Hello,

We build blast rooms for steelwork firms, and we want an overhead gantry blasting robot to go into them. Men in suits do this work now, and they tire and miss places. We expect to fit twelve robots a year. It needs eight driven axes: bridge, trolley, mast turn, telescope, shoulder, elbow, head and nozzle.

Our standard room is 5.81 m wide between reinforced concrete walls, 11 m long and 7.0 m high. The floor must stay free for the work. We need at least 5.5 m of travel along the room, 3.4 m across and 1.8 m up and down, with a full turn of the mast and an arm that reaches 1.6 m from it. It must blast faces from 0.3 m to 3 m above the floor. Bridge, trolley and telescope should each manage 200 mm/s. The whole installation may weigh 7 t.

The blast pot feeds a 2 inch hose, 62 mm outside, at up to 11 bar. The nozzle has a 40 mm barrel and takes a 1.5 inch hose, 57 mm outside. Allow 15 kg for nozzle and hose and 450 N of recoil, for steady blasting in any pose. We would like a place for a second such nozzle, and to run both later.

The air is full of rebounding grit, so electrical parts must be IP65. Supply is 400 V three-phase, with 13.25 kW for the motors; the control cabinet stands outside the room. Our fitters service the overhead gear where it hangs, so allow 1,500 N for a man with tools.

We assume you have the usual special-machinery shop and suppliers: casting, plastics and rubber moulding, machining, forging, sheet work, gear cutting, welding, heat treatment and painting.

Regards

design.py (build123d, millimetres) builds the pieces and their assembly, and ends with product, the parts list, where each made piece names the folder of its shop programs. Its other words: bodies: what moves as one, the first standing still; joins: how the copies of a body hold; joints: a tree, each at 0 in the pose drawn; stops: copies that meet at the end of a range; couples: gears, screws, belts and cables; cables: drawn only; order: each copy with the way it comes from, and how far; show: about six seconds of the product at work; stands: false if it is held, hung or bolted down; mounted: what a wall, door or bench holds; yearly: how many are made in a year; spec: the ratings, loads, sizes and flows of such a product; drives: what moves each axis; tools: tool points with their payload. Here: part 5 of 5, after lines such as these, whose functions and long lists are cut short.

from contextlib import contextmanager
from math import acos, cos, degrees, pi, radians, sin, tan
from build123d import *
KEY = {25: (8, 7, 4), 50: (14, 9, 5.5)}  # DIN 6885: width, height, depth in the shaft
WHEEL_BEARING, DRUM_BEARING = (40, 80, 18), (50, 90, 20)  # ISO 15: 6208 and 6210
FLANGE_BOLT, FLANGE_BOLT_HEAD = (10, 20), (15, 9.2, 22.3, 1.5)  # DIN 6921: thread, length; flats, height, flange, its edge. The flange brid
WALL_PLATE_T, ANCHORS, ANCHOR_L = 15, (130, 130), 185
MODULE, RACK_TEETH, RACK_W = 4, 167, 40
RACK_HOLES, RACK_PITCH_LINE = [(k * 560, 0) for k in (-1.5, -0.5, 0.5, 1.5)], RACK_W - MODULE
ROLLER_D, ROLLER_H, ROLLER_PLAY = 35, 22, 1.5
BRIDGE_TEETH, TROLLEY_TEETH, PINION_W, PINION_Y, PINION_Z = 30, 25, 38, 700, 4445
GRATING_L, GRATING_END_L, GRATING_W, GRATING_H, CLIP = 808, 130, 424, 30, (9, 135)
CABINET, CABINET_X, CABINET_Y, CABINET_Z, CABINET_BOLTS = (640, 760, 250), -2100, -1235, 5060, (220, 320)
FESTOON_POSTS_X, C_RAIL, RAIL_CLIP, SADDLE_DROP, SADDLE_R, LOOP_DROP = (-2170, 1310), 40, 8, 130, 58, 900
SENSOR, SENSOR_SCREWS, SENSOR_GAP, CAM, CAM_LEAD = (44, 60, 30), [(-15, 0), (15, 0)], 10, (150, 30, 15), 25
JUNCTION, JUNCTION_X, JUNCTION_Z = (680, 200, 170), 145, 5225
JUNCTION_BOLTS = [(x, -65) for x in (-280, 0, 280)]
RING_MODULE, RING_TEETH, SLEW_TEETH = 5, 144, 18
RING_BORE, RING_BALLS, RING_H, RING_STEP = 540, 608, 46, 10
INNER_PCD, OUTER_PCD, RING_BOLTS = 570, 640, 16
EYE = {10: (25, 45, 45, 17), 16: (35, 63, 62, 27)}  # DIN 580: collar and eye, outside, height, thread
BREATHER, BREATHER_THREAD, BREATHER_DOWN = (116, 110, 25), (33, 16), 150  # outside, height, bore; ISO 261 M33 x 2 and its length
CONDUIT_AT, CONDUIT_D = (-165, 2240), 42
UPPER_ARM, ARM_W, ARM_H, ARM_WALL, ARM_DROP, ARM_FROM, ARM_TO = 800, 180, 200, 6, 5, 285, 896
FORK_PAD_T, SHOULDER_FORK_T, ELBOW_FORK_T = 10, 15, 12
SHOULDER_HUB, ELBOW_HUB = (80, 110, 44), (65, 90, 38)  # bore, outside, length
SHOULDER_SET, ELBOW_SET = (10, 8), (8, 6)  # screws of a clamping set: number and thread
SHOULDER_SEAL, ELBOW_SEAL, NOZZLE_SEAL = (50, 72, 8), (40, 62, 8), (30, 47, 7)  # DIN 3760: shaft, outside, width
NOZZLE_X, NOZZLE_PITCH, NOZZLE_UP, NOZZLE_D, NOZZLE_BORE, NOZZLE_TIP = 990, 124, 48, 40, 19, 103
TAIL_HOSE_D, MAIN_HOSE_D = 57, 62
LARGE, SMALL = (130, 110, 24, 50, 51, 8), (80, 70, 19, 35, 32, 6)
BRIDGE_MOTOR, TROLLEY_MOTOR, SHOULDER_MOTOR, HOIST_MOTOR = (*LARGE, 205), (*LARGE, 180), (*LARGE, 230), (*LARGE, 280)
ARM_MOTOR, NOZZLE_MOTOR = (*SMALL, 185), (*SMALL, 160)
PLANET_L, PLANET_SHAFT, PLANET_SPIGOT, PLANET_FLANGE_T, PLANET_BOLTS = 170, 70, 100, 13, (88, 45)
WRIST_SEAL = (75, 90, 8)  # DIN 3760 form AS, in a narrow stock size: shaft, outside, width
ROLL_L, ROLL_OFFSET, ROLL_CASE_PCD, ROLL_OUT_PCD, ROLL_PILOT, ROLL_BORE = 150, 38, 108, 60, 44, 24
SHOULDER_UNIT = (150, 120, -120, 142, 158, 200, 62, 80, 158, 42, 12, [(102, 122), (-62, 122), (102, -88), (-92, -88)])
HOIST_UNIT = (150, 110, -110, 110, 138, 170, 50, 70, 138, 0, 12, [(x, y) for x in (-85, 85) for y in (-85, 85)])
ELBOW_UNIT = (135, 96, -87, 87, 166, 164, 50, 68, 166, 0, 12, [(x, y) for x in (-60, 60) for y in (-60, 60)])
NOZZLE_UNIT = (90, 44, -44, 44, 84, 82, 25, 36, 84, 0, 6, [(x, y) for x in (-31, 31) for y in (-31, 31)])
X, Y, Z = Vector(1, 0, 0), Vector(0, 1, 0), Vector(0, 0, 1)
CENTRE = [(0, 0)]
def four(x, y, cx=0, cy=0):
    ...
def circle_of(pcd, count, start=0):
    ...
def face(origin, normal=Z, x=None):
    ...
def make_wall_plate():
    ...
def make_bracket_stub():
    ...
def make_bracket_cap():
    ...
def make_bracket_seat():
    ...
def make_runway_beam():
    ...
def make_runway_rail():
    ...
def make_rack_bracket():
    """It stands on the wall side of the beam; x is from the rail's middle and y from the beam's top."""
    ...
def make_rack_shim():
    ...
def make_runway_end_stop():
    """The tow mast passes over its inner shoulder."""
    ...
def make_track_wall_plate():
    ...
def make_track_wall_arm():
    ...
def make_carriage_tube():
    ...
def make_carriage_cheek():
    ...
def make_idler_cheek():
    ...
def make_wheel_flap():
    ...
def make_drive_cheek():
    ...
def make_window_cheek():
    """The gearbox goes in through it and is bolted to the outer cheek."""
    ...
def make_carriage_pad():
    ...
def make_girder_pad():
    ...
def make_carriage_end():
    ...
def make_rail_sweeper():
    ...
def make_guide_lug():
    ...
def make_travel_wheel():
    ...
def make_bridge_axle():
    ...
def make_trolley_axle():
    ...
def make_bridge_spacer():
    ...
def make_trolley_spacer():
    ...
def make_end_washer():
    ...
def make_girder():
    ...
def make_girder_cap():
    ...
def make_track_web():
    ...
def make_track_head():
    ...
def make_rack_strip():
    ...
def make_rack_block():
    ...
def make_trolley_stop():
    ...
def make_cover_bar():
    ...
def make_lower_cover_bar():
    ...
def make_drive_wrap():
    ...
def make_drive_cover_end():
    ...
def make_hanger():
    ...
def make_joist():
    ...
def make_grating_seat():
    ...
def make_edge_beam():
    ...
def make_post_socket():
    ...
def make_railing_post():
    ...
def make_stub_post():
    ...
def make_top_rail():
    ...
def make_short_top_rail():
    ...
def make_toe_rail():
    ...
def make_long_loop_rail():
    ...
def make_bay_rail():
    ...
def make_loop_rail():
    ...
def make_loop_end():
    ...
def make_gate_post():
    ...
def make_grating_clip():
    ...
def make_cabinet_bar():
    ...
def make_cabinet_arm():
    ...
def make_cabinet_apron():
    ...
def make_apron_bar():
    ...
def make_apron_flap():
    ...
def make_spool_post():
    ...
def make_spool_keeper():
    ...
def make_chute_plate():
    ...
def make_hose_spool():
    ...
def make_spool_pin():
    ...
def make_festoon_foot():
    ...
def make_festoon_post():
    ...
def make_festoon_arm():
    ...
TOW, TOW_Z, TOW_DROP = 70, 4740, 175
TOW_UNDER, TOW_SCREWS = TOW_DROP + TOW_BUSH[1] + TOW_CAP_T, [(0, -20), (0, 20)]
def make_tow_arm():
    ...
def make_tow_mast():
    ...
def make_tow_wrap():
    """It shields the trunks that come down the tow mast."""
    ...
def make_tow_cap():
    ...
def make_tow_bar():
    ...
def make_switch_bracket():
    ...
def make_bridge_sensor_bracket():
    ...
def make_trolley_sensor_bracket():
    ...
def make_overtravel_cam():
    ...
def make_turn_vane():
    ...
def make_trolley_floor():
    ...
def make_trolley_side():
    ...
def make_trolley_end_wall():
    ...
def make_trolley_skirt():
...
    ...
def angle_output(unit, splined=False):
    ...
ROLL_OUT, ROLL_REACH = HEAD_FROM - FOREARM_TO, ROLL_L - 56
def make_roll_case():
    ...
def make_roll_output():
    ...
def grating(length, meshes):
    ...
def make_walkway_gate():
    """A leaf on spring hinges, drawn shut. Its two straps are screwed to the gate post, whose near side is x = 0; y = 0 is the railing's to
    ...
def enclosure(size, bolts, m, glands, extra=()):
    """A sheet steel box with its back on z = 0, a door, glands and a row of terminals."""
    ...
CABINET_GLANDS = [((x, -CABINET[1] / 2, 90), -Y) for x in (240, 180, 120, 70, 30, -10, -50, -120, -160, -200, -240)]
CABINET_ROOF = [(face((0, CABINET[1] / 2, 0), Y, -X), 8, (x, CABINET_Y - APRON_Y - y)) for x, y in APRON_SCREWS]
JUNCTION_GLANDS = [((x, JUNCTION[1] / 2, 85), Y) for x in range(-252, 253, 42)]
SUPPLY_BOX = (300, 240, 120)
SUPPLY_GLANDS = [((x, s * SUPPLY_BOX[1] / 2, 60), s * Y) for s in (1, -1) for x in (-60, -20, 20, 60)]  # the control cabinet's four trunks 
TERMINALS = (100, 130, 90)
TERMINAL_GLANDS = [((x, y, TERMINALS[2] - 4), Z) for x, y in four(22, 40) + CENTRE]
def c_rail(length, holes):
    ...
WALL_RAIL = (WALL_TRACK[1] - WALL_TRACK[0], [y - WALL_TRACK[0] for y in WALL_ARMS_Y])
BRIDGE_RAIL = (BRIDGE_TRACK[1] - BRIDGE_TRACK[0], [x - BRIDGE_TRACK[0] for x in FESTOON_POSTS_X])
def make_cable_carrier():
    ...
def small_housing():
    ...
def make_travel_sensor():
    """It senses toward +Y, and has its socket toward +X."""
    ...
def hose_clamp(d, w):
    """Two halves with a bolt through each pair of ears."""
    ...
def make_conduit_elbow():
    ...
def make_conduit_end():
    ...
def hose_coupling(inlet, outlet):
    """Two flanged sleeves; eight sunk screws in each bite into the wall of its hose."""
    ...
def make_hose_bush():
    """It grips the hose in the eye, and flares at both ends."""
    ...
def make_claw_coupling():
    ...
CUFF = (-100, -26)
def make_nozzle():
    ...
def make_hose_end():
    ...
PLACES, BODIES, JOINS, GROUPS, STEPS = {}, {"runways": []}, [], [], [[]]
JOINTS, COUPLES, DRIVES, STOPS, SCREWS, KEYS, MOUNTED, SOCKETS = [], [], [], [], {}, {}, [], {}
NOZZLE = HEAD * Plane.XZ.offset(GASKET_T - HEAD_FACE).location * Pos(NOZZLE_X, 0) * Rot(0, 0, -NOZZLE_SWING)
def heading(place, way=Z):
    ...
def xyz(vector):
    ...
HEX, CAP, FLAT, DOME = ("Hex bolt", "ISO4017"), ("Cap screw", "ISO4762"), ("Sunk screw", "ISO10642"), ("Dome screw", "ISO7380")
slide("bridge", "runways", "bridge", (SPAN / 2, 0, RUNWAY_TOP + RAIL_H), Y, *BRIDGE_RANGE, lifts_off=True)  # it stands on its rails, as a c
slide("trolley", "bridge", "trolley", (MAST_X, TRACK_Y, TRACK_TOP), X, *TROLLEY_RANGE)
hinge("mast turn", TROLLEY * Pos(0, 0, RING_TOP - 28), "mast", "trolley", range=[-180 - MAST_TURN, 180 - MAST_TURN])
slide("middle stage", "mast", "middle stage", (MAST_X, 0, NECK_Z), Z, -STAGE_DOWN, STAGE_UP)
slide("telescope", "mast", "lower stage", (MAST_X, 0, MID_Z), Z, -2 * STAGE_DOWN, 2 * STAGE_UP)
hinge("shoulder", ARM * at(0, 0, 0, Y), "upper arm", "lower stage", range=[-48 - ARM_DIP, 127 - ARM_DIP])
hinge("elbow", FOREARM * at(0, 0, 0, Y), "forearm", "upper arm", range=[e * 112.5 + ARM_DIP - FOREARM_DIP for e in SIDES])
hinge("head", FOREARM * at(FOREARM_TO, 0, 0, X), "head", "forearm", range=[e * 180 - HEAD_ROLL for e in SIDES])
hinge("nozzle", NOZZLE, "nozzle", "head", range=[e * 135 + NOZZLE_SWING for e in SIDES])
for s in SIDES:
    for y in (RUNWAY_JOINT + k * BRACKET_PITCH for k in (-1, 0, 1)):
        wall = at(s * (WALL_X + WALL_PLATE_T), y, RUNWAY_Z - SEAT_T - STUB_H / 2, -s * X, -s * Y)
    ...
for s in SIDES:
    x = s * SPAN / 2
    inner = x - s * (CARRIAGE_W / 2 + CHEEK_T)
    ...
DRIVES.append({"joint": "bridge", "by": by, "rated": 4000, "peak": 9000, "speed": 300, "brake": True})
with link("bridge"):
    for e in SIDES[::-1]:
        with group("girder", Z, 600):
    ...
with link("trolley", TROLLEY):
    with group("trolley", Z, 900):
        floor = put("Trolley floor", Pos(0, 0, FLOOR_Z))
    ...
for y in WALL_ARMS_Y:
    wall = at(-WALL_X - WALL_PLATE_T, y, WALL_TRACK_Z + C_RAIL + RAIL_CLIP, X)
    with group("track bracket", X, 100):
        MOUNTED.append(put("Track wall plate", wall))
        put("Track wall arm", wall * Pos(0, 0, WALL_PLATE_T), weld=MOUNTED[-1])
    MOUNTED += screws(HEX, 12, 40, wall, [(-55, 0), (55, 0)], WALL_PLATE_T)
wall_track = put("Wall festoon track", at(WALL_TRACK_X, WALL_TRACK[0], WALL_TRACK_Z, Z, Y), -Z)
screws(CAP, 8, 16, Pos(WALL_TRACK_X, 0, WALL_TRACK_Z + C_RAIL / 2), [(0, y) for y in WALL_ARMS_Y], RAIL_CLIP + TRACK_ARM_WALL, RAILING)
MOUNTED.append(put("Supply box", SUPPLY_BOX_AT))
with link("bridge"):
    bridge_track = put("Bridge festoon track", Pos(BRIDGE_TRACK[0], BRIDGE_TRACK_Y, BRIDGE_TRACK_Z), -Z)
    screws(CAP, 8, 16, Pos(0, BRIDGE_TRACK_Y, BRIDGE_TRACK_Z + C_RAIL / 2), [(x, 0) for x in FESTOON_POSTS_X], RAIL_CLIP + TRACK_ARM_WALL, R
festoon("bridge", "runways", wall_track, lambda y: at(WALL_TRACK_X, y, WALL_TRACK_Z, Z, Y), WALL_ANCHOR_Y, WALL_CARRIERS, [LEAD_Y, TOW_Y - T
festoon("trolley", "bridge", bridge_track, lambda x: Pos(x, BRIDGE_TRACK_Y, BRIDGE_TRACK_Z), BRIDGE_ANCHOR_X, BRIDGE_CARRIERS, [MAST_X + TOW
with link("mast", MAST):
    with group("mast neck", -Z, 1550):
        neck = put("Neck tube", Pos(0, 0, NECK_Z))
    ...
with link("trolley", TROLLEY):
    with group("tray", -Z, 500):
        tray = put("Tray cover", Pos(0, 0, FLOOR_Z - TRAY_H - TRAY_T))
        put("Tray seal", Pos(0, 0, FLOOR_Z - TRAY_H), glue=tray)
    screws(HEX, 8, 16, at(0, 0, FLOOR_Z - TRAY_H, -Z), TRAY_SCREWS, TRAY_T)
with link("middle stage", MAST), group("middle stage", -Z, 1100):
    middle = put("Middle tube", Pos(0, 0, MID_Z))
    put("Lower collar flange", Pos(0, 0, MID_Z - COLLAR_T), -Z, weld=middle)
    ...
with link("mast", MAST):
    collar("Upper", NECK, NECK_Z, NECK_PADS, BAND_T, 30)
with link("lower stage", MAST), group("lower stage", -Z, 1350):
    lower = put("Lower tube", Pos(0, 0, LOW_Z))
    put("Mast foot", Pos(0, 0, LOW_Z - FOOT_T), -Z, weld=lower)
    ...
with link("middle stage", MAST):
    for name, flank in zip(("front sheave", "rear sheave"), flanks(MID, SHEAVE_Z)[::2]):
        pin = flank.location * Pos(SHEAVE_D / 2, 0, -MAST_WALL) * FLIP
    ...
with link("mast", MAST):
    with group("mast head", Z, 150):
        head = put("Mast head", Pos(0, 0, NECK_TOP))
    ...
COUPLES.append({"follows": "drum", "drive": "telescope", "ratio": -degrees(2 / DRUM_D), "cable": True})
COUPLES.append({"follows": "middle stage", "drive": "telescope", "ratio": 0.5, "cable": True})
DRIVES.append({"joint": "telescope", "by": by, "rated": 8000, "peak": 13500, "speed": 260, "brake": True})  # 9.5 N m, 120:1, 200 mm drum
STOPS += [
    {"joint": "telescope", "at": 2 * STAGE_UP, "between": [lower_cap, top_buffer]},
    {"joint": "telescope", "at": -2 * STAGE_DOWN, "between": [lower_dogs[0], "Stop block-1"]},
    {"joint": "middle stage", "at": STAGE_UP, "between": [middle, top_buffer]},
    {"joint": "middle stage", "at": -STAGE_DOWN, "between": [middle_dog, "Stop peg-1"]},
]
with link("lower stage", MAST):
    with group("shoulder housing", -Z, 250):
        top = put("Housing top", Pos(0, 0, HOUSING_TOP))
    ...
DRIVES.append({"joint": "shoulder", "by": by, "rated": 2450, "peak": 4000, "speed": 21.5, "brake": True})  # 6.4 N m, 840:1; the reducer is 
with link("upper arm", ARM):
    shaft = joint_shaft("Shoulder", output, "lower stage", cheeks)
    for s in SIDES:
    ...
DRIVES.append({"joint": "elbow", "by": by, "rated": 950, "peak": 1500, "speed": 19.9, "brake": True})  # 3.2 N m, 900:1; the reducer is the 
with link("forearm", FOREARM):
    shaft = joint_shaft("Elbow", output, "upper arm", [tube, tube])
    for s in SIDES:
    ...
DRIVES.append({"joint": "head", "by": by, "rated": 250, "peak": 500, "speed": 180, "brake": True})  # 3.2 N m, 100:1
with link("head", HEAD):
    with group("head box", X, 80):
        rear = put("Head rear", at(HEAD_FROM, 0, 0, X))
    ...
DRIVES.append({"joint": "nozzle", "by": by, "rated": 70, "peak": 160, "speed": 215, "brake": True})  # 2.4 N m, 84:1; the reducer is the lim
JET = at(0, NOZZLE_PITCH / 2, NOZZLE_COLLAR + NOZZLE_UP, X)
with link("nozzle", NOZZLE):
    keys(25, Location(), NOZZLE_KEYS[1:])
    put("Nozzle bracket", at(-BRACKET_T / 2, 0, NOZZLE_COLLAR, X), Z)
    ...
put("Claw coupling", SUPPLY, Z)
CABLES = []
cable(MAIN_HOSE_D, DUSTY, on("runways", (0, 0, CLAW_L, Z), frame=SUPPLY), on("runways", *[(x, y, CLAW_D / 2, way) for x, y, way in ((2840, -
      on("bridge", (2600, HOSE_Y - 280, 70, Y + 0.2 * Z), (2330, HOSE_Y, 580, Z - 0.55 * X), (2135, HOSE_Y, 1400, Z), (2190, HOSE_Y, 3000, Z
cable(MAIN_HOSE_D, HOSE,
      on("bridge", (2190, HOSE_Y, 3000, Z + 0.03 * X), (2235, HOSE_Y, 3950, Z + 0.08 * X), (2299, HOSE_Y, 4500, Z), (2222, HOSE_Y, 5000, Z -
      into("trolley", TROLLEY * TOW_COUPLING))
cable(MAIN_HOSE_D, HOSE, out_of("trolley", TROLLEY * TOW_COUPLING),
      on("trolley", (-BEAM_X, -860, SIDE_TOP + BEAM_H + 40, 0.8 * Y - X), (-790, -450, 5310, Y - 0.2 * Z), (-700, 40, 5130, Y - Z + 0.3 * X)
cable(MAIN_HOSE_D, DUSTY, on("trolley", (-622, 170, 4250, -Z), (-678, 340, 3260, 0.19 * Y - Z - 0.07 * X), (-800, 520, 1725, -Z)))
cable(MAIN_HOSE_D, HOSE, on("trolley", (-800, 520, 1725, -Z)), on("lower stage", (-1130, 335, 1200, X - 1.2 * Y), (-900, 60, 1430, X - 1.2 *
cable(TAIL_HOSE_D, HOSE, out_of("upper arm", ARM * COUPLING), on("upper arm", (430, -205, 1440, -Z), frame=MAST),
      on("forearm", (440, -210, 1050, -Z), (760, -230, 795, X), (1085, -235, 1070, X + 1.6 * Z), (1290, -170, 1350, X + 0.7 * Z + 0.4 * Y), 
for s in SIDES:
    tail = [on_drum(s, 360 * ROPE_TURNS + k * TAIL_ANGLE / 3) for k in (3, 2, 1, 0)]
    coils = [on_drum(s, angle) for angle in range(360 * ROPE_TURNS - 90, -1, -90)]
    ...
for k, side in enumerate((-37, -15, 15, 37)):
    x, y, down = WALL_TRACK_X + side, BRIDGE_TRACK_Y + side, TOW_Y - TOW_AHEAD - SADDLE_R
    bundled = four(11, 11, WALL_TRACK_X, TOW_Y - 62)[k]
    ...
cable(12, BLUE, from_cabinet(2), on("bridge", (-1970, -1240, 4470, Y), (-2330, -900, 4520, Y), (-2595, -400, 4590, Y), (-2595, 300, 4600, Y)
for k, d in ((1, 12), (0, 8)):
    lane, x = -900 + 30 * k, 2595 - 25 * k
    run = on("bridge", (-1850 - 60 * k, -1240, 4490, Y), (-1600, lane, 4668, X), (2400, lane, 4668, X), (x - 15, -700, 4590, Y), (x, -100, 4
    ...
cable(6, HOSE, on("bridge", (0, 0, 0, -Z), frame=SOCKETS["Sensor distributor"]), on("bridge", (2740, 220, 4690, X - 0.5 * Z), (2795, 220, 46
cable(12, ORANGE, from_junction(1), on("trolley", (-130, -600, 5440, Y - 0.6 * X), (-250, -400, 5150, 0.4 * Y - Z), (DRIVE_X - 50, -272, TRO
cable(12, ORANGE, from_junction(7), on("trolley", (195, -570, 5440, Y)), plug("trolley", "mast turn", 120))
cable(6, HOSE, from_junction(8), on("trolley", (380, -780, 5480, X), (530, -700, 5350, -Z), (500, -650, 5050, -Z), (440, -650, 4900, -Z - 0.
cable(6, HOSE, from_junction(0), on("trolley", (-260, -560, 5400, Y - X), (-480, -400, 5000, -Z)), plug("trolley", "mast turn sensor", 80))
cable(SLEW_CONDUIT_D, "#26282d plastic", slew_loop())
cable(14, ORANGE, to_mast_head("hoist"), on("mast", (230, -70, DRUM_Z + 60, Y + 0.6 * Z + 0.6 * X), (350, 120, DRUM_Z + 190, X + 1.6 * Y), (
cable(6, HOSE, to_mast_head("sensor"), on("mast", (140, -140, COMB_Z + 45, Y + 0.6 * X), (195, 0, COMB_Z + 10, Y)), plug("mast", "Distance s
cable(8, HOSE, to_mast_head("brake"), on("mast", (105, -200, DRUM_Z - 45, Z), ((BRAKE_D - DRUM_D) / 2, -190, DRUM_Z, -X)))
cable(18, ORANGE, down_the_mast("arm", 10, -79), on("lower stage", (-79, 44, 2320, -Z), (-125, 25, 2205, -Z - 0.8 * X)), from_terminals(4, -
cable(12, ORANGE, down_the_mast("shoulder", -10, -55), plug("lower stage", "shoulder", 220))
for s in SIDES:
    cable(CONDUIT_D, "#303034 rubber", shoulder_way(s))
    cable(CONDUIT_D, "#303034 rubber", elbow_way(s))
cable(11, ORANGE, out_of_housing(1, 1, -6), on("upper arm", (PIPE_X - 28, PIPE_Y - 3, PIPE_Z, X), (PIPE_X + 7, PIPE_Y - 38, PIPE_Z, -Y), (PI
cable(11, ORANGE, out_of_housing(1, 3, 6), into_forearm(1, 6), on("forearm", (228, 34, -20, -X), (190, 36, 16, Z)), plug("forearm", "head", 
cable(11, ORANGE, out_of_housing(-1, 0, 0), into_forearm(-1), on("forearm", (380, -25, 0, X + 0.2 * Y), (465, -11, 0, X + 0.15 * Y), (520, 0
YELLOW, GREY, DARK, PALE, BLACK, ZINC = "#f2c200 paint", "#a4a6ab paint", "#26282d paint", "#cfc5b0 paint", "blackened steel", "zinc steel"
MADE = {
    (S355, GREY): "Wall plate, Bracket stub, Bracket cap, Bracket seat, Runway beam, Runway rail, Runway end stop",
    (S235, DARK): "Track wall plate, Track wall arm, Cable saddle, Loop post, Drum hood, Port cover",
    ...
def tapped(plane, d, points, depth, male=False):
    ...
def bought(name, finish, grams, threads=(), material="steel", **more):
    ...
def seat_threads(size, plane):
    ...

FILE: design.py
def angle_threads(unit, size):
    near, far = Plane.XY.offset(unit[4] / 2), face(-Z * unit[4] / 2, -Z)
    return seat_threads(size, angle_motor(unit)) + tapped(near, unit[10], unit[11], 20) + tapped(far, unit[10], [(x, -y) for x, y in unit[11]], 20)


UNDER = face((0, 0, 0), -Z)
PLANET_THREADS = seat_threads(LARGE, Plane.XY.offset(-PLANET_L)), tapped(Plane.XY.offset(PLANET_SHAFT), 12, CENTRE, 28)
ROLL_THREADS = seat_threads(SMALL, Plane((ROLL_OFFSET, 0, -ROLL_L))) + tapped(Plane.XY, 8, circle_of(ROLL_CASE_PCD, 6, 30), 16), tapped(Plane.XY.offset(ROLL_OUT), 8, circle_of(ROLL_OUT_PCD, 6), 16)
RACK_SET, SLEWING_RING = "rack and pinion set, module 4, hardened", "four-point slewing ring, sealed, 144 teeth of module 5"
CARRIER_THREADS = tapped(face(-Z * TOW_DROP, -Z), 8, TOW_SCREWS, 14)
BOUGHT = {
    "Rack": bought(RACK_SET, BLACK, 23000, tapped(UNDER, 10, RACK_HOLES, 18)),
    "Bridge pinion": bought(RACK_SET, "steel", 2900),
    "Trolley pinion": bought(RACK_SET, "steel", 1900),
    "Slew pinion": bought("spur pinion, 18 teeth of module 5, hardened", "steel", 1500),
    "Slewing ring inner race": bought(SLEWING_RING, "steel", 22000, tapped(Plane.XY, 12, circle_of(INNER_PCD, RING_BOLTS), 25)),
    "Slewing ring outer race": bought(SLEWING_RING, BLACK, 40000, tapped(face(-Z * (RING_H + RING_STEP), -Z), 12, circle_of(OUTER_PCD, RING_BOLTS), 25)),
    "Wheel bearing inner ring": bought("ball bearing 6208-2RS", "steel", 120),
    "Wheel bearing outer ring": bought("ball bearing 6208-2RS", "steel", 250),
    "Drum bearing inner ring": bought("ball bearing 6210-2RS", "steel", 150),
    "Drum bearing outer ring": bought("ball bearing 6210-2RS", "steel", 310),
    "Drum brake case": bought("spring-applied brake 800 N m, 400 V 140 W, with built-in rectifier, IP65", DARK, 52000),
    "Drum brake rotor": bought("spring-applied brake 800 N m, 400 V 140 W, with built-in rectifier, IP65", "steel", 4800),
    "Circlip": bought("internal circlip DIN472 80 x 2.5", BLACK, 22, material="spring steel", flexible=True),
    "Shaft seal": bought("rotary shaft seal 30 x 47 x 7, type AS with dust lip, nbr", "black rubber", 14, material="rubber NBR"),
    "Shoulder seal": bought("rotary shaft seal 50 x 72 x 8, type AS with dust lip, nbr", "black rubber", 25, material="rubber NBR"),
    "Elbow seal": bought("rotary shaft seal 40 x 62 x 8, type AS with dust lip, nbr", "black rubber", 20, material="rubber NBR"),
    "Shoulder clamping set": bought("self-centring cone clamping set 50 x 80, 2400 N m", "steel", 750),
    "Elbow clamping set": bought("self-centring cone clamping set 40 x 65, 1000 N m", "steel", 410),
    "Wrist seal": bought("rotary shaft seal 75 x 90 x 8, type AS with dust lip, nbr", "black rubber", 22, material="rubber NBR"),
    "Cable entry": bought("split cable entry frame with strain relief grommets, IP65", "black plastic", 100, material="PA6"),
    "Cable clamp": bought("split strain relief clamp for five cables", "black plastic", 75, material="PA6"),
    "Tow bush": bought("flanged rubber bush 24, with steel sleeve for M8", "black rubber", 7, material="rubber"),
    "Roller washer": bought("hardened washer DIN6340 M12, 35 x 5", BLACK, 33),
    "Flange bolt M10x20": bought("hex flange bolt M10 x 20, class 8.8, zinc plated, DIN 6921", ZINC, 27.6, tapped(Plane.XY.offset(-3), FLANGE_BOLT[0], CENTRE, FLANGE_BOLT[1] - 3, True), "steel, class 8.8"),
    "Rope clamp": bought("grooved drum clamp for 8 mm wire rope", ZINC, 60),
    "Rope adjuster": bought("swaged swivel stud terminal M10 for 5 mm wire rope", "stainless steel", 110, tapped(Plane.XY.offset(ADJUSTER_UP), 10, CENTRE, ADJUSTER_THREAD, True)),
    "Lock nut": {"bought": "ISO4032 M10", "finish": ZINC},
    "Conduit bracket": bought("split holder for corrugated robot conduit 62", "black plastic", 170, material="PA6"),
    "Arm grommet": bought("cable grommet for hole 40", "black rubber", 9, material="rubber"),
    "Crush sleeve": bought("flanged compression limiter sleeve 8.4 x 11 x 9", ZINC, 3.3),
    "Track roller": bought("sealed track roller 35 x 18, hub tapped M12", "steel", 130, tapped(UNDER, 12, CENTRE, ROLLER_H)),
    "Buffer": bought("rubber bump stop 75 x 50, stud M12 cut to 16", "black rubber", 380, tapped(Plane.XY, 12, CENTRE, 16, True), "rubber"),
    "Breather filter": bought("tank breather filter M33 x 2, 10 micron, 1800 l/min", "black plastic", 400, tapped(Plane.XY, BREATHER_THREAD[0], CENTRE, BREATHER_THREAD[1], True), "PA6"),
    "Hoist eye bolt": bought("eye bolt DIN580 M16, 700 kg", ZINC, 260, tapped(Plane.XY, 16, CENTRE, EYE[16][3], True)),
    "Reeving eye bolt": bought("eye bolt DIN580 M10, 230 kg", ZINC, 95, tapped(Plane.XY, 10, CENTRE, EYE[10][3], True)),
    "Grating": bought("pressed grating 808 x 424 x 30, galvanised", ZINC, 13000),
    "End grating": bought("pressed grating 130 x 424 x 30, galvanised", ZINC, 2400),
    "Walkway gate": bought("self-closing gate leaf 270 x 760, opening inward only, with two hinge straps drilled for M6", YELLOW, 5000),  # the right leaf of the way in has hinges of the other hand, so that it too opens inward
    "Supply box": bought("steel enclosure IP65 300 x 240 x 120 with the 400 V and 24 V supply terminals", DARK, 4500),
    "Bridge cabinet": bought("steel enclosure IP65 640 x 760 x 250 with terminals and glands", "#d8d8d2 paint", 42000, tapped(UNDER, 10, four(*CABINET_BOLTS), 16) + [t for plane, d, p in CABINET_ROOF for t in tapped(plane, d, [p], 16)]),
    "Trolley junction box": bought("steel enclosure IP65 680 x 200 x 170 with terminals and glands", YELLOW, 12000, tapped(UNDER, 10, [(x, -y) for x, y in JUNCTION_BOLTS], 16)),
    "Arm terminal box": bought("steel enclosure IP65 100 x 130 x 90 with terminals and glands", GREY, 1300, tapped(UNDER, 6, pair(0, 0, 40), 16)),
    "Wall festoon track": bought("festoon C-rail 40 x 40, 9.45 m, with support clips", DARK, 30500, tapped(Plane.XY.offset(C_RAIL / 2 + RAIL_CLIP), 8, [(x, 0) for x in WALL_RAIL[1]], RAIL_CLIP + 4)),

    "Bridge festoon track": bought("festoon C-rail 40 x 40, 4.67 m, with support clips", DARK, 15000, tapped(Plane.XY.offset(C_RAIL / 2 + RAIL_CLIP), 8, [(x, 0) for x in BRIDGE_RAIL[1]], RAIL_CLIP + 4)),
    "Cable carrier": bought("festoon cable trolley for C-rail 40", YELLOW, 1400, CARRIER_THREADS),
    "Festoon end clamp": bought("festoon end clamp for C-rail 40", YELLOW, 1400),
    "Travel sensor": bought("inductive sensor 24 V, range 15 mm, IP67", YELLOW, 160, tapped(UNDER, 5, SENSOR_SCREWS, 12), "zinc"),
    "Distance sensor": bought("laser distance sensor 24 V, 0.05 to 4 m, IP67", YELLOW, 160, material="zinc"),
    "Sensor distributor": bought("M12 connector distribution box 24 V, IP67", YELLOW, 160, material="zinc"),
    "Conduit clamp": bought("two-bolt hose clamp 42", "stainless steel", 160),
    "Conduit end": bought("end of the rubber protective hose 42 x 34", "#303034 rubber", 19, material="rubber"),
    "Hose clamp": bought("two-bolt hose clamp 57", ZINC, 240),
    "Conduit elbow": bought("conduit elbow M32 x 1.5, IP67", "stainless steel", 320, tapped(Plane.XY, 32, CENTRE, 12, True)),
    "Hose coupling": bought("flanged blast hose coupling, 2 to 1.5 inch, 12 bar, with hose screws", "stainless steel", 3200),
    "Trolley coupling": bought("flanged blast hose coupling, 2 inch, 12 bar, with hose screws", "stainless steel", 3200),
    "Hose bush": bought("flared rubber hose grommet 62 for hole 76", "black rubber", 80, material="rubber"),
    "Claw coupling": bought("claw coupling for blast hose, 12 bar", ZINC, 1900),
    "Wall anchor": bought("heavy-duty concrete anchor bolt 20 x 185, hexagon head, for cracked concrete and fatigue", ZINC, 530),
    "Nozzle": bought("venturi blast nozzle, carbide, bore 19, 12 bar, jacketed, with hose tail", "#1c8fd6 plastic", 900),
    "Hose end": bought("end of the 1.5 inch antistatic blast hose, 12 bar", "black rubber", 120, material="rubber"),
}
for name, flange, kg in (("Servo 750 W", 80, 3.6), ("Arm servo 1000 W", 80, 4.4), ("Servo 1000 W", 130, 8), ("Servo 1500 W", 130, 9.5), ("Servo 2000 W", 130, 11.5), ("Servo 3000 W", 130, 15)):
    sold_as = f"servo motor 400 V {name.split()[-2]} W, 3000 rpm, flange {flange}, IP65, with 24 V brake and absolute encoder"
    BOUGHT |= {f"{name} case": bought(sold_as, "black paint", 750 * kg, material="aluminium"), f"{name} rotor": bought(sold_as, "steel", 250 * kg)}
for name, sold_as, kg, case_threads, output_threads in (
    ("Travel gearbox", "planetary gearbox 63:1, hardened spline 8 x 36 x 40", 17, *PLANET_THREADS),
    ("Slew gearbox", "planetary gearbox 120:1, hardened spline 8 x 36 x 40", 18, *PLANET_THREADS),
    ("Hoist gearbox", "bevel-helical gearbox 120:1, hollow shaft 50", 42, angle_threads(HOIST_UNIT, LARGE), ()),
    ("Shoulder reducer", "cycloidal reducer of size 160, 240 across, 840:1 with right-angle pre-stage and preloaded bearing pair, hollow spline 8 x 56 x 62", 56, angle_threads(SHOULDER_UNIT, LARGE), ()),
    ("Elbow reducer", "strain wave reducer of size 50, 170 across, 900:1 with right-angle pre-stage and preloaded bearing pair, hollow spline 8 x 46 x 50", 26, angle_threads(ELBOW_UNIT, SMALL) + tapped(face(-X * ELBOW_UNIT[1], -X, Z), 6, ELBOW_LID_SCREWS, 14), ()),
    ("Roll reducer", "hollow cycloidal reducer 100:1 with crossed rollers", 8, *ROLL_THREADS),
    ("Nozzle reducer", "right-angle strain wave reducer of size 25, 84:1, hollow shaft 25", 4.5, angle_threads(NOZZLE_UNIT, SMALL), ()),
):
    BOUGHT |= {f"{name} case": bought(sold_as, "#4a5a6a paint", 720 * kg, case_threads), f"{name} input": bought(sold_as, "steel", 290 if "gearbox" in name or "Shoulder" in name else 160), f"{name} output": bought(sold_as, "steel", 260 * kg, output_threads)}
BOUGHT |= {name: {"bought": f"{standard} M{d}x{length}", "finish": ZINC if name.startswith(HEX[0]) or d in (8, 12) and standard == "ISO10642" else BLACK} for name, (standard, d, length) in SCREWS.items()}
BOUGHT |= {name: bought(f"parallel key DIN6885 A {KEY[d][0]} x {KEY[d][1]} x {length}, steel C45", "steel", round(KEY[d][0] * KEY[d][1] * length / 135)) for name, (d, length) in KEYS.items()}


def in_jet(z):
    return xyz((NOZZLE * JET * Pos(0, 0, z)).position)


def copies(name, piece):
    return [place * piece for place in PLACES[name]]


if __name__ == "__main__":
    assembly = Compound(children=[
        *copies("Wall plate", make_wall_plate()),  # Wall plate
        *copies("Bracket stub", make_bracket_stub()),  # Bracket stub
        *copies("Bracket cap", make_bracket_cap()),  # Bracket cap
        *copies("Bracket seat", make_bracket_seat()),  # Bracket seat
        *copies("Runway beam", make_runway_beam()),  # Runway beam
        *copies("Runway rail", make_runway_rail()),  # Runway rail
        *copies("Runway end stop", make_runway_end_stop()),  # Runway end stop
        *copies("Rack bracket", make_rack_bracket()),  # Rack bracket
        *copies("Rack shim", make_rack_shim()),  # Rack shim
        *copies("Overtravel cam", make_overtravel_cam()),  # Overtravel cam
        *copies("Carriage tube", make_carriage_tube()),  # Carriage tube
        *copies("Carriage cheek", make_carriage_cheek()),  # Carriage cheek
        *copies("Guide lug", make_guide_lug()),  # Guide lug
        *copies("Idler cheek", make_idler_cheek()),  # Idler cheek
        *copies("Carriage pad", make_carriage_pad()),  # Carriage pad
        *copies("Carriage end", make_carriage_end()),  # Carriage end
        *copies("Drive cheek", make_drive_cheek()),  # Drive cheek
        *copies("Window cheek", make_window_cheek()),  # Window cheek
        *copies("Cover bar", make_cover_bar()),  # Cover bar
        *copies("Lower cover bar", make_lower_cover_bar()),  # Lower cover bar
        *copies("Travel wheel", make_travel_wheel()),  # Travel wheel
        *copies("Bridge spacer", make_bridge_spacer()),  # Bridge spacer
        *copies("Bridge axle", make_bridge_axle()),  # Bridge axle
        *copies("End washer", make_end_washer()),  # End washer
        *copies("Rail sweeper", make_rail_sweeper()),  # Rail sweeper
        *copies("Wheel flap", make_wheel_flap()),  # Wheel flap
        *copies("Drive cover end", make_drive_cover_end()),  # Drive cover end
        *copies("Drive wrap", make_drive_wrap()),  # Drive wrap
        *copies("Switch bracket", make_switch_bracket()),  # Switch bracket
        *copies("Bridge sensor bracket", make_bridge_sensor_bracket()),  # Bridge sensor bracket
        *copies("Girder", make_girder()),  # Girder
        *copies("Track web", make_track_web()),  # Track web
        *copies("Track head", make_track_head()),  # Track head
        *copies("Girder cap", make_girder_cap()),  # Girder cap
        *copies("Girder pad", make_girder_pad()),  # Girder pad
        *copies("Trolley stop", make_trolley_stop()),  # Trolley stop
        *copies("Festoon foot", make_festoon_foot()),  # Festoon foot
        *copies("Festoon post", make_festoon_post()),  # Festoon post
        *copies("Festoon arm", make_festoon_arm()),  # Festoon arm
        *copies("Rack strip", make_rack_strip()),  # Rack strip
        *copies("Rack block", make_rack_block()),  # Rack block
        *copies("Tow arm", make_tow_arm()),  # Tow arm
        *copies("Tow mast", make_tow_mast()),  # Tow mast
        *copies("Tow cap", make_tow_cap()),  # Tow cap
        *copies("Tow bar", make_tow_bar()),  # Tow bar
        *copies("Hanger", make_hanger()),  # Hanger
        *copies("Spool post", make_spool_post()),  # Spool post
        *copies("Chute plate", make_chute_plate()),  # Chute plate
        *copies("Joist", make_joist()),  # Joist
        *copies("Edge beam", make_edge_beam()),  # Edge beam
        *copies("Grating seat", make_grating_seat()),  # Grating seat
        *copies("Post socket", make_post_socket()),  # Post socket
        *copies("Railing post", make_railing_post()),  # Railing post
        *copies("Stub post", make_stub_post()),  # Stub post
        *copies("Toe rail", make_toe_rail()),  # Toe rail
        *copies("Bay rail", make_bay_rail()),  # Bay rail
        *copies("Top rail", make_top_rail()),  # Top rail
        *copies("Short top rail", make_short_top_rail()),  # Short top rail
        *copies("Loop rail", make_loop_rail()),  # Loop rail
        *copies("Long loop rail", make_long_loop_rail()),  # Long loop rail
        *copies("Loop end", make_loop_end()),  # Loop end
        *copies("Gate post", make_gate_post()),  # Gate post
        *copies("Cabinet arm", make_cabinet_arm()),  # Cabinet arm
        *copies("Cabinet bar", make_cabinet_bar()),  # Cabinet bar
        *copies("Grating clip", make_grating_clip()),  # Grating clip
        *copies("Spool pin", make_spool_pin()),  # Spool pin
        *copies("Hose spool", make_hose_spool()),  # Hose spool
        *copies("Spool keeper", make_spool_keeper()),  # Spool keeper
        *copies("Cabinet apron", make_cabinet_apron()),  # Cabinet apron
        *copies("Apron bar", make_apron_bar()),  # Apron bar
        *copies("Apron flap", make_apron_flap()),  # Apron flap
        *copies("Tow wrap", make_tow_wrap()),  # Tow wrap
        *copies("Trolley floor", make_trolley_floor()),  # Trolley floor
        *copies("Trolley side", make_trolley_side()),  # Trolley side
        *copies("Trolley end wall", make_trolley_end_wall()),  # Trolley end wall
        *copies("Tray long bar", make_tray_long_bar()),  # Tray long bar
        *copies("Tray short bar", make_tray_short_bar()),  # Tray short bar
        *copies("Drive rib", make_drive_rib()),  # Drive rib
        *copies("Drive plate", make_drive_plate()),  # Drive plate
        *copies("Hose eye", make_hose_eye()),  # Hose eye
        *copies("Hose arm", make_hose_arm()),  # Hose arm
        *copies("Tow blade", make_tow_blade()),  # Tow blade
        *copies("Tow tongue", make_tow_tongue()),  # Tow tongue
        *copies("Loop post", make_loop_post()),  # Loop post
        *copies("Cross beam", make_cross_beam()),  # Cross beam
        *copies("Trolley inner cheek", make_trolley_inner_cheek()),  # Trolley inner cheek
        *copies("Trolley outer cheek", make_trolley_outer_cheek()),  # Trolley outer cheek
        *copies("Trolley end", make_trolley_end()),  # Trolley end
        *copies("Trolley sensor bracket", make_trolley_sensor_bracket()),  # Trolley sensor bracket
        *copies("Trolley skirt", make_trolley_skirt()),  # Trolley skirt
        *copies("Trolley spacer", make_trolley_spacer()),  # Trolley spacer
        *copies("Trolley axle", make_trolley_axle()),  # Trolley axle
        *copies("Track wall plate", make_track_wall_plate()),  # Track wall plate
        *copies("Track wall arm", make_track_wall_arm()),  # Track wall arm
        *copies("Neck tube", make_neck_tube()),  # Neck tube
        *copies("Port cover", make_port_cover()),  # Port cover
        *copies("Port gasket", make_port_gasket()),  # Port gasket
        *copies("Neck flange", make_neck_flange()),  # Neck flange
        *copies("Upper collar flange", make_upper_collar_flange()),  # Upper collar flange
        *copies("Collar front band", make_collar_front_band()),  # Collar front band
        *copies("Neck gusset", make_neck_gusset()),  # Neck gusset
        *copies("Collar band", make_collar_band()),  # Collar band
        *copies("Head lug", make_head_lug()),  # Head lug
        *copies("Turn vane", make_turn_vane()),  # Turn vane
        *copies("Tray cover", make_tray_cover()),  # Tray cover
        *copies("Tray seal", make_tray_seal()),  # Tray seal
        *copies("Middle tube", make_middle_tube()),  # Middle tube
        *copies("Lower collar flange", make_lower_collar_flange()),  # Lower collar flange
        *copies("Lower front band", make_lower_front_band()),  # Lower front band
        *copies("Lower side band", make_lower_side_band()),  # Lower side band
        *copies("Stop dog", make_stop_dog()),  # Stop dog
        *copies("Slider shim", make_slider_shim()),  # Slider shim
        *copies("Middle slider", make_middle_slider()),  # Middle slider
        *copies("Upper guide pad", make_upper_guide_pad()),  # Upper guide pad
        *copies("Pad shim", make_pad_shim()),  # Pad shim
        *copies("Pad housing", make_pad_housing()),  # Pad housing
        *copies("Stop peg", make_stop_peg()),  # Stop peg
        *copies("Upper wiper", make_upper_wiper()),  # Upper wiper
        *copies("Upper wiper frame", make_upper_wiper_frame()),  # Upper wiper frame
        *copies("Upper grit lip", make_upper_grit_lip()),  # Upper grit lip
        *copies("Lower tube", make_lower_tube()),  # Lower tube
        *copies("Mast foot", make_mast_foot()),  # Mast foot
        *copies("Cable saddle", make_cable_saddle()),  # Cable saddle
        *copies("Lower tube cap", make_lower_tube_cap()),  # Lower tube cap
        *copies("Lower slider", make_lower_slider()),  # Lower slider
        *copies("Sheave pin", make_sheave_pin()),  # Sheave pin
        *copies("Reeving sheave", make_reeving_sheave()),  # Reeving sheave
        *copies("Sheave spacer", make_sheave_spacer()),  # Sheave spacer
        *copies("Rope keeper", make_rope_keeper()),  # Rope keeper
        *copies("Stop block", make_stop_block()),  # Stop block
        *copies("Lower guide pad", make_lower_guide_pad()),  # Lower guide pad
        *copies("Lower wiper", make_lower_wiper()),  # Lower wiper
        *copies("Lower wiper frame", make_lower_wiper_frame()),  # Lower wiper frame
        *copies("Lower grit lip", make_lower_grit_lip()),  # Lower grit lip
        *copies("Mast head", make_mast_head()),  # Mast head
        *copies("Buffer seat", make_buffer_seat()),  # Buffer seat
        *copies("Hoist upright", make_hoist_upright()),  # Hoist upright
        *copies("Bearing upright", make_bearing_upright()),  # Bearing upright
        *copies("Bearing retainer", make_bearing_retainer()),  # Bearing retainer
        *copies("Hoist shim", make_hoist_shim()),  # Hoist shim
        *copies("Drum spacer", make_drum_spacer()),  # Drum spacer
        *copies("Hoist drum", make_hoist_drum()),  # Hoist drum
        *copies("Drum hood", make_drum_hood()),  # Drum hood
        *copies("Drum shaft", make_drum_shaft()),  # Drum shaft
        *copies("Housing top", make_housing_top()),  # Housing top
        *copies("Housing side", make_housing_side()),  # Housing side
        *copies("Housing back", make_housing_back()),  # Housing back
        *copies("Housing floor", make_housing_floor()),  # Housing floor
        *copies("Housing brow", make_housing_brow()),  # Housing brow
        *copies("Shoulder shim", make_shoulder_shim()),  # Shoulder shim
        *copies("Housing guard", make_housing_guard()),  # Housing guard
        *copies("Guard lid", make_guard_lid()),  # Guard lid
        *copies("Hatch gasket", make_hatch_gasket()),  # Hatch gasket
        *copies("Hatch", make_hatch()),  # Hatch
        *copies("Shoulder shaft", make_shoulder_shaft()),  # Shoulder shaft
        *copies("Shoulder collar", make_shoulder_collar()),  # Shoulder collar
        *copies("Shoulder fork", make_shoulder_fork()),  # Shoulder fork
        *copies("Shoulder hub", make_shoulder_hub()),  # Shoulder hub
        *copies("Pipe foot", make_pipe_foot()),  # Pipe foot
        *copies("Conduit pipe", make_conduit_pipe()),  # Conduit pipe
        *copies("Coupling bracket", make_coupling_bracket()),  # Coupling bracket
        *copies("Shoulder cap", make_shoulder_cap()),  # Shoulder cap
        *copies("Upper arm tube", make_upper_arm_tube()),  # Upper arm tube
        *copies("Upper arm cap", make_upper_arm_cap()),  # Upper arm cap
        *copies("Shoulder fork pad", make_shoulder_fork_pad()),  # Shoulder fork pad
        *copies("Elbow shim", make_elbow_shim()),  # Elbow shim
        *copies("Lid gasket", make_lid_gasket()),  # Lid gasket
        *copies("Elbow lid", make_elbow_lid()),  # Elbow lid
        *copies("Arm gasket", make_arm_gasket()),  # Arm gasket
        *copies("Arm cover", make_arm_cover()),  # Arm cover
        *copies("Elbow shaft", make_elbow_shaft()),  # Elbow shaft
        *copies("Elbow collar", make_elbow_collar()),  # Elbow collar
        *copies("Elbow fork", make_elbow_fork()),  # Elbow fork
        *copies("Elbow hub", make_elbow_hub()),  # Elbow hub
        *copies("Inlet pipe", make_inlet_pipe()),  # Inlet pipe
        *copies("Elbow cap", make_elbow_cap()),  # Elbow cap
        *copies("Forearm tube", make_forearm_tube()),  # Forearm tube
        *copies("Forearm cap", make_forearm_cap()),  # Forearm cap
        *copies("Elbow fork pad", make_elbow_fork_pad()),  # Elbow fork pad
        *copies("Corner block", make_corner_block()),  # Corner block
        *copies("Wrist plate", make_wrist_plate()),  # Wrist plate
        *copies("Head rear", make_head_rear()),  # Head rear
        *copies("Wrist shield", make_wrist_shield()),  # Wrist shield
        *copies("Head back", make_head_back()),  # Head back
        *copies("Head rim", make_head_rim()),  # Head rim
        *copies("Head side", make_head_side()),  # Head side
        *copies("Head gasket", make_head_gasket()),  # Head gasket
        *copies("Nozzle shaft", make_nozzle_shaft()),  # Nozzle shaft
        *copies("Nozzle washer", make_nozzle_washer()),  # Nozzle washer
        *copies("Head cover", make_head_cover()),  # Head cover
        *copies("Seal flange", make_seal_flange()),  # Seal flange
        *copies("Nozzle bracket", make_nozzle_bracket()),  # Nozzle bracket
        *copies("Nozzle clamp", make_nozzle_clamp()),  # Nozzle clamp
        *copies("Rack", make_rack()),  # Rack
        *copies("Track roller", make_track_roller()),  # Track roller
        *copies("Roller washer", make_roller_washer()),  # Roller washer
        *copies("Breather filter", make_breather_filter()),  # Breather filter
        *copies("Wheel bearing inner ring", bearing_ring(WHEEL_BEARING, outer=False)),  # Wheel bearing inner ring
        *copies("Wheel bearing outer ring", bearing_ring(WHEEL_BEARING, outer=True)),  # Wheel bearing outer ring
        *copies("Circlip", make_circlip()),  # Circlip
        *copies("Buffer", make_buffer()),  # Buffer
        *copies("Travel gearbox case", make_planetary_case()),  # Travel gearbox case
        *copies("Travel gearbox input", reducer_input(LARGE, PLANET_REACH)),  # Travel gearbox input
        *copies("Travel gearbox output", make_planetary_output()),  # Travel gearbox output
        *copies("Bridge pinion", pinion(MODULE, BRIDGE_TEETH)),  # Bridge pinion
        *copies("Servo 1500 W case", motor_case(BRIDGE_MOTOR)),  # Servo 1500 W case
        *copies("Servo 1500 W rotor", motor_rotor(BRIDGE_MOTOR)),  # Servo 1500 W rotor
        *copies("Sensor distributor", small_housing()),  # Sensor distributor
        *copies("Travel sensor", make_travel_sensor()),  # Travel sensor
        *copies("Grating", grating(GRATING_L, 14)),  # Grating
        *copies("End grating", grating(GRATING_END_L, 2)),  # End grating
        *copies("Walkway gate", make_walkway_gate()),  # Walkway gate
        *copies("Bridge cabinet", enclosure(CABINET, four(*CABINET_BOLTS), 10, CABINET_GLANDS, CABINET_ROOF)),  # Bridge cabinet
        *copies("Trolley junction box", enclosure(JUNCTION, JUNCTION_BOLTS, 10, JUNCTION_GLANDS)),  # Trolley junction box
        *copies("Trolley pinion", pinion(MODULE, TROLLEY_TEETH)),  # Trolley pinion
        *copies("Servo 1000 W case", motor_case(TROLLEY_MOTOR)),  # Servo 1000 W case
        *copies("Servo 1000 W rotor", motor_rotor(TROLLEY_MOTOR)),  # Servo 1000 W rotor
        *copies("Slewing ring inner race", make_ring_inner_race()),  # Slewing ring inner race
        *copies("Slewing ring outer race", make_ring_outer_race()),  # Slewing ring outer race
        *copies("Slew gearbox case", make_planetary_case()),  # Slew gearbox case
        *copies("Slew gearbox input", reducer_input(LARGE, PLANET_REACH)),  # Slew gearbox input
        *copies("Slew gearbox output", make_planetary_output()),  # Slew gearbox output
        *copies("Slew pinion", pinion(RING_MODULE, SLEW_TEETH)),  # Slew pinion
        *copies("Wall festoon track", c_rail(*WALL_RAIL)),  # Wall festoon track
        *copies("Supply box", enclosure(SUPPLY_BOX, four(120, 90), 8, SUPPLY_GLANDS)),  # Supply box
        *copies("Bridge festoon track", c_rail(*BRIDGE_RAIL)),  # Bridge festoon track
        *copies("Festoon end clamp", make_cable_carrier()),  # Festoon end clamp
        *copies("Cable carrier", make_cable_carrier()),  # Cable carrier
        *copies("Tow bush", make_tow_bush()),  # Tow bush
        *copies("Crush sleeve", make_crush_sleeve()),  # Crush sleeve
        *copies("Hoist eye bolt", eye_bolt(16)),  # Hoist eye bolt
        *copies("Reeving eye bolt", eye_bolt(10)),  # Reeving eye bolt
        *copies("Distance sensor", small_housing()),  # Distance sensor
        *copies("Cable entry", make_cable_entry()),  # Cable entry
        *copies("Cable clamp", make_cable_clamp()),  # Cable clamp
        *copies("Conduit bracket", make_conduit_bracket()),  # Conduit bracket
        *copies("Hoist gearbox case", angle_case(HOIST_UNIT, LARGE)),  # Hoist gearbox case
        *copies("Hoist gearbox input", reducer_input(LARGE, angle_reach(HOIST_UNIT))),  # Hoist gearbox input
        *copies("Hoist gearbox output", angle_output(HOIST_UNIT)),  # Hoist gearbox output
        *copies("Drum bearing inner ring", bearing_ring(DRUM_BEARING, outer=False)),  # Drum bearing inner ring
        *copies("Drum bearing outer ring", bearing_ring(DRUM_BEARING, outer=True)),  # Drum bearing outer ring
        *copies("Drum brake case", make_drum_brake_case()),  # Drum brake case
        *copies("Drum brake rotor", make_drum_brake_rotor()),  # Drum brake rotor
        *copies("Rope clamp", make_rope_clamp()),  # Rope clamp
        *copies("Rope adjuster", make_rope_adjuster()),  # Rope adjuster
        *copies("Lock nut", make_lock_nut()),  # Lock nut
        *copies("Servo 3000 W case", motor_case(HOIST_MOTOR)),  # Servo 3000 W case
        *copies("Servo 3000 W rotor", motor_rotor(HOIST_MOTOR)),  # Servo 3000 W rotor
        *copies("Arm terminal box", enclosure(TERMINALS, pair(0, 0, 40), 6, TERMINAL_GLANDS)),  # Arm terminal box
        *copies("Shoulder reducer case", angle_case(SHOULDER_UNIT, LARGE, collars=True)),  # Shoulder reducer case
        *copies("Shoulder reducer input", reducer_input(LARGE, angle_reach(SHOULDER_UNIT))),  # Shoulder reducer input
        *copies("Shoulder reducer output", angle_output(SHOULDER_UNIT, splined=True)),  # Shoulder reducer output
        *copies("Conduit elbow", make_conduit_elbow()),  # Conduit elbow
        *copies("Servo 2000 W case", motor_case(SHOULDER_MOTOR)),  # Servo 2000 W case
        *copies("Servo 2000 W rotor", motor_rotor(SHOULDER_MOTOR)),  # Servo 2000 W rotor
        *copies("Shoulder seal", shaft_seal(*SHOULDER_SEAL)),  # Shoulder seal
        *copies("Shoulder clamping set", clamping_set(SHOULDER_SEAL, SHOULDER_HUB, *SHOULDER_SET)),  # Shoulder clamping set
        *copies("Arm grommet", grommet(40, ARM_WALL + FORK_PAD_T)),  # Arm grommet
        *copies("Elbow reducer case", angle_case(ELBOW_UNIT, SMALL, ELBOW_LID_SCREWS, collars=True)),  # Elbow reducer case
        *copies("Elbow reducer input", reducer_input(SMALL, angle_reach(ELBOW_UNIT))),  # Elbow reducer input
        *copies("Elbow reducer output", angle_output(ELBOW_UNIT, splined=True)),  # Elbow reducer output
        *copies("Arm servo 1000 W case", motor_case(ARM_MOTOR)),  # Arm servo 1000 W case
        *copies("Arm servo 1000 W rotor", motor_rotor(ARM_MOTOR)),  # Arm servo 1000 W rotor
        *copies("Hose coupling", hose_coupling(MAIN_HOSE_D, TAIL_HOSE_D)),  # Hose coupling
        *copies("Trolley coupling", hose_coupling(MAIN_HOSE_D, MAIN_HOSE_D)),  # Trolley coupling
        *copies("Hose bush", make_hose_bush()),  # Hose bush
        *copies("Conduit clamp", hose_clamp(CONDUIT_D, 20)),  # Conduit clamp
        *copies("Conduit end", make_conduit_end()),  # Conduit end
        *copies("Elbow seal", shaft_seal(*ELBOW_SEAL)),  # Elbow seal
        *copies("Elbow clamping set", clamping_set(ELBOW_SEAL, ELBOW_HUB, *ELBOW_SET)),  # Elbow clamping set
        *copies("Roll reducer case", make_roll_case()),  # Roll reducer case
        *copies("Roll reducer input", reducer_input(SMALL, ROLL_REACH)),  # Roll reducer input
        *copies("Roll reducer output", make_roll_output()),  # Roll reducer output
        *copies("Wrist seal", shaft_seal(*WRIST_SEAL)),  # Wrist seal
        *copies("Nozzle reducer case", angle_case(NOZZLE_UNIT, SMALL)),  # Nozzle reducer case
        *copies("Nozzle reducer input", reducer_input(SMALL, angle_reach(NOZZLE_UNIT))),  # Nozzle reducer input
        *copies("Nozzle reducer output", angle_output(NOZZLE_UNIT)),  # Nozzle reducer output
        *copies("Servo 750 W case", motor_case(NOZZLE_MOTOR)),  # Servo 750 W case
        *copies("Servo 750 W rotor", motor_rotor(NOZZLE_MOTOR)),  # Servo 750 W rotor
        *copies("Shaft seal", shaft_seal(*NOZZLE_SEAL)),  # Shaft seal
        *copies("Nozzle", make_nozzle()),  # Nozzle
        *copies("Hose end", make_hose_end()),  # Hose end
        *copies("Hose clamp", hose_clamp(TAIL_HOSE_D, 22)),  # Hose clamp
        *copies("Claw coupling", make_claw_coupling()),  # Claw coupling
        *copies("Wall anchor", screw("ISO4017", 20, ANCHOR_L)),  # Wall anchor
        *copies("Flange bolt M10x20", make_flange_bolt()),  # Flange bolt M10x20
        *copies("Hex bolt M10x20", screw(*SCREWS["Hex bolt M10x20"])),  # Hex bolt M10x20
        *copies("Hex bolt M12x35", screw(*SCREWS["Hex bolt M12x35"])),  # Hex bolt M12x35
        *copies("Hex bolt M12x25", screw(*SCREWS["Hex bolt M12x25"])),  # Hex bolt M12x25
        *copies("Hex bolt M8x20", screw(*SCREWS["Hex bolt M8x20"])),  # Hex bolt M8x20
        *copies("Dome screw M8x16", screw(*SCREWS["Dome screw M8x16"])),  # Dome screw M8x16
        *copies("Cap screw M8x25", screw(*SCREWS["Cap screw M8x25"])),  # Cap screw M8x25
        *copies("Dome screw M6x12", screw(*SCREWS["Dome screw M6x12"])),  # Dome screw M6x12
        *copies("Cap screw M5x40", screw(*SCREWS["Cap screw M5x40"])),  # Cap screw M5x40
        *copies("Cap screw M5x16", screw(*SCREWS["Cap screw M5x16"])),  # Cap screw M5x16
        *copies("Hex bolt M20x40", screw(*SCREWS["Hex bolt M20x40"])),  # Hex bolt M20x40
        *copies("Dome screw M6x40", screw(*SCREWS["Dome screw M6x40"])),  # Dome screw M6x40
        *copies("Dome screw M10x25", screw(*SCREWS["Dome screw M10x25"])),  # Dome screw M10x25
        *copies("Hex bolt M10x25", screw(*SCREWS["Hex bolt M10x25"])),  # Hex bolt M10x25
        *copies("Hex bolt M12x40", screw(*SCREWS["Hex bolt M12x40"])),  # Hex bolt M12x40
        *copies("Sunk screw M12x30", screw(*SCREWS["Sunk screw M12x30"])),  # Sunk screw M12x30
        *copies("Cap screw M8x16", screw(*SCREWS["Cap screw M8x16"])),  # Cap screw M8x16
        *copies("Hex bolt M8x30", screw(*SCREWS["Hex bolt M8x30"])),  # Hex bolt M8x30
        *copies("Cap screw M10x110", screw(*SCREWS["Cap screw M10x110"])),  # Cap screw M10x110
        *copies("Hex bolt M8x16", screw(*SCREWS["Hex bolt M8x16"])),  # Hex bolt M8x16
        *copies("Dome screw M8x20", screw(*SCREWS["Dome screw M8x20"])),  # Dome screw M8x20
        *copies("Sunk screw M8x30", screw(*SCREWS["Sunk screw M8x30"])),  # Sunk screw M8x30
        *copies("Sunk screw M10x25", screw(*SCREWS["Sunk screw M10x25"])),  # Sunk screw M10x25
        *copies("Hex bolt M12x30", screw(*SCREWS["Hex bolt M12x30"])),  # Hex bolt M12x30
        *copies("Sunk screw M8x35", screw(*SCREWS["Sunk screw M8x35"])),  # Sunk screw M8x35
        *copies("Cap screw M5x30", screw(*SCREWS["Cap screw M5x30"])),  # Cap screw M5x30
        *copies("Hex bolt M6x16", screw(*SCREWS["Hex bolt M6x16"])),  # Hex bolt M6x16
        *copies("Key 14x90", key(*KEYS["Key 14x90"])),  # Key 14x90
        *copies("Key 14x63", key(*KEYS["Key 14x63"])),  # Key 14x63
        *copies("Cap screw M10x130", screw(*SCREWS["Cap screw M10x130"])),  # Cap screw M10x130
        *copies("Dome screw M6x16", screw(*SCREWS["Dome screw M6x16"])),  # Dome screw M6x16
        *copies("Sunk screw M6x16", screw(*SCREWS["Sunk screw M6x16"])),  # Sunk screw M6x16
        *copies("Cap screw M6x20", screw(*SCREWS["Cap screw M6x20"])),  # Cap screw M6x20
        *copies("Hex bolt M8x35", screw(*SCREWS["Hex bolt M8x35"])),  # Hex bolt M8x35
        *copies("Key 8x50", key(*KEYS["Key 8x50"])),  # Key 8x50
        *copies("Hex bolt M6x25", screw(*SCREWS["Hex bolt M6x25"])),  # Hex bolt M6x25
        *copies("Key 8x25", key(*KEYS["Key 8x25"])),  # Key 8x25
        *copies("Cap screw M6x25", screw(*SCREWS["Cap screw M6x25"])),  # Cap screw M6x25
        *copies("High-tensile bolt M12x30", screw(*SCREWS["High-tensile bolt M12x30"])),  # High-tensile bolt M12x30
        *copies("Cap screw M8x90", screw(*SCREWS["Cap screw M8x90"])),  # Cap screw M8x90
        *copies("Hex bolt M10x35", screw(*SCREWS["Hex bolt M10x35"])),  # Hex bolt M10x35
        *copies("Hex bolt M10x30", screw(*SCREWS["Hex bolt M10x30"])),  # Hex bolt M10x30
    ])

product = {
    "name": "Overhead gantry blasting robot",
    "yearly": 12,
    "pieces": {**{name: {"folder": name.lower().replace(" ", "_"), "material": material, "finish": finish} for (material, finish), names in MADE.items() for name in names.split(", ")}, **BOUGHT},
    "bodies": BODIES,
    "joins": JOINS,

    "joints": JOINTS,
    "stops": STOPS,
    "couples": COUPLES,
    "drives": DRIVES,  # a peak is the amplifier's current limit
    "tools": [{"on": "Nozzle bracket-1", "at": in_jet(NOZZLE_TIP), "payload_kg": 15}],
    # Supply. The cabinet outside the room holds the fuses, nine servo amplifiers, the controller and the safety PLC; its cables end in the supply box.
    #   400 V motor rail, from the amplifiers: 13.25 kW, 30 A rated and 90 A peak in all; 7 A and 20 A on the largest motor.
    #   400 V drum brake, 0.8 A through two safety contactors; it loses under 1 V on its way.
    #   24 V brake rail, 8 A, one safe brake output a motor, 0.8 A at most, with 1.3 V lost.  24 V sensor rail, 1 A, to the safety PLC's inputs.
    #   Earth: each box and each link has it through its own cable or motor; the runways through their anchors, the nozzle through the antistatic hose.
    # Each festoon has four screened trunks of 18 mm: two of 18 x 1.5 mm2 (27 phases, drum brake, earth), one of 25 x 1 mm2 (18 brake cores,
    #   sensor supply, four sensor signals) and one of ten screened pairs (nine two-wire encoders, which also report the thermistors).
    #   The arm trunk of 18 mm has 16 x 0.75 mm2 (nine phases, three brakes, earth) and three such pairs.
    # From its box each motor has one hybrid cable of 11 to 14 mm (power, earth, brake, encoder) with a keyed plug:
    #   supply box > wall festoon > bridge cabinet > left and right bridge motors, and through the distributor the bridge sensor;
    #   bridge cabinet > bridge festoon > trolley junction box > trolley, slew, hoist and shoulder motors, drum brake, three sensors;
    #   junction box > arm trunk, looped inside the mast > arm terminal box > elbow and head motors (far conduit), nozzle motor (near conduit).
    # Stop buttons and door locks, two channels at the cabinet: they shut the blast valves, brake the axes and switch off the torque.
    "cables": CABLES,
    "order": GROUPS + STEPS[0],
    "show": [
        {"move": {"bridge": 900, "trolley": 700, "telescope": 500, "mast turn": -35}, "seconds": 2},
        {"move": {"shoulder": -35, "elbow": 55, "head": 50, "nozzle": 60}, "seconds": 1.5},
        {"move": {"trolley": -300, "nozzle": -90}, "seconds": 1},
        {"move": {"mast turn": 30, "head": -40, "nozzle": 50}, "seconds": 1},
        {"move": {axis: 0 for axis in ("bridge", "trolley", "mast turn", "telescope", "shoulder", "elbow", "head", "nozzle")}, "seconds": 2},
    ],
    "stands": False,
    "mounted": MOUNTED,
    "spec": {
        "grams": 6100000,
        "volts": 400,
        "watts": 13250,
        "ip": 65,
        "loads": [
            {"on": "Nozzle-1", "newtons": 450, "way": xyz(-heading(NOZZLE * JET))},  # recoil at 11 bar
            {"on": "Grating-3", "newtons": 1500, "way": [0, 0, -1]},  # a fitter with his tools
        ],
        "flows": [{"of": "air", "bar": 11, "in": in_jet(CUFF[0] + 10), "out": in_jet(NOZZLE_TIP - 3), "bore": NOZZLE_BORE}],
    },
}
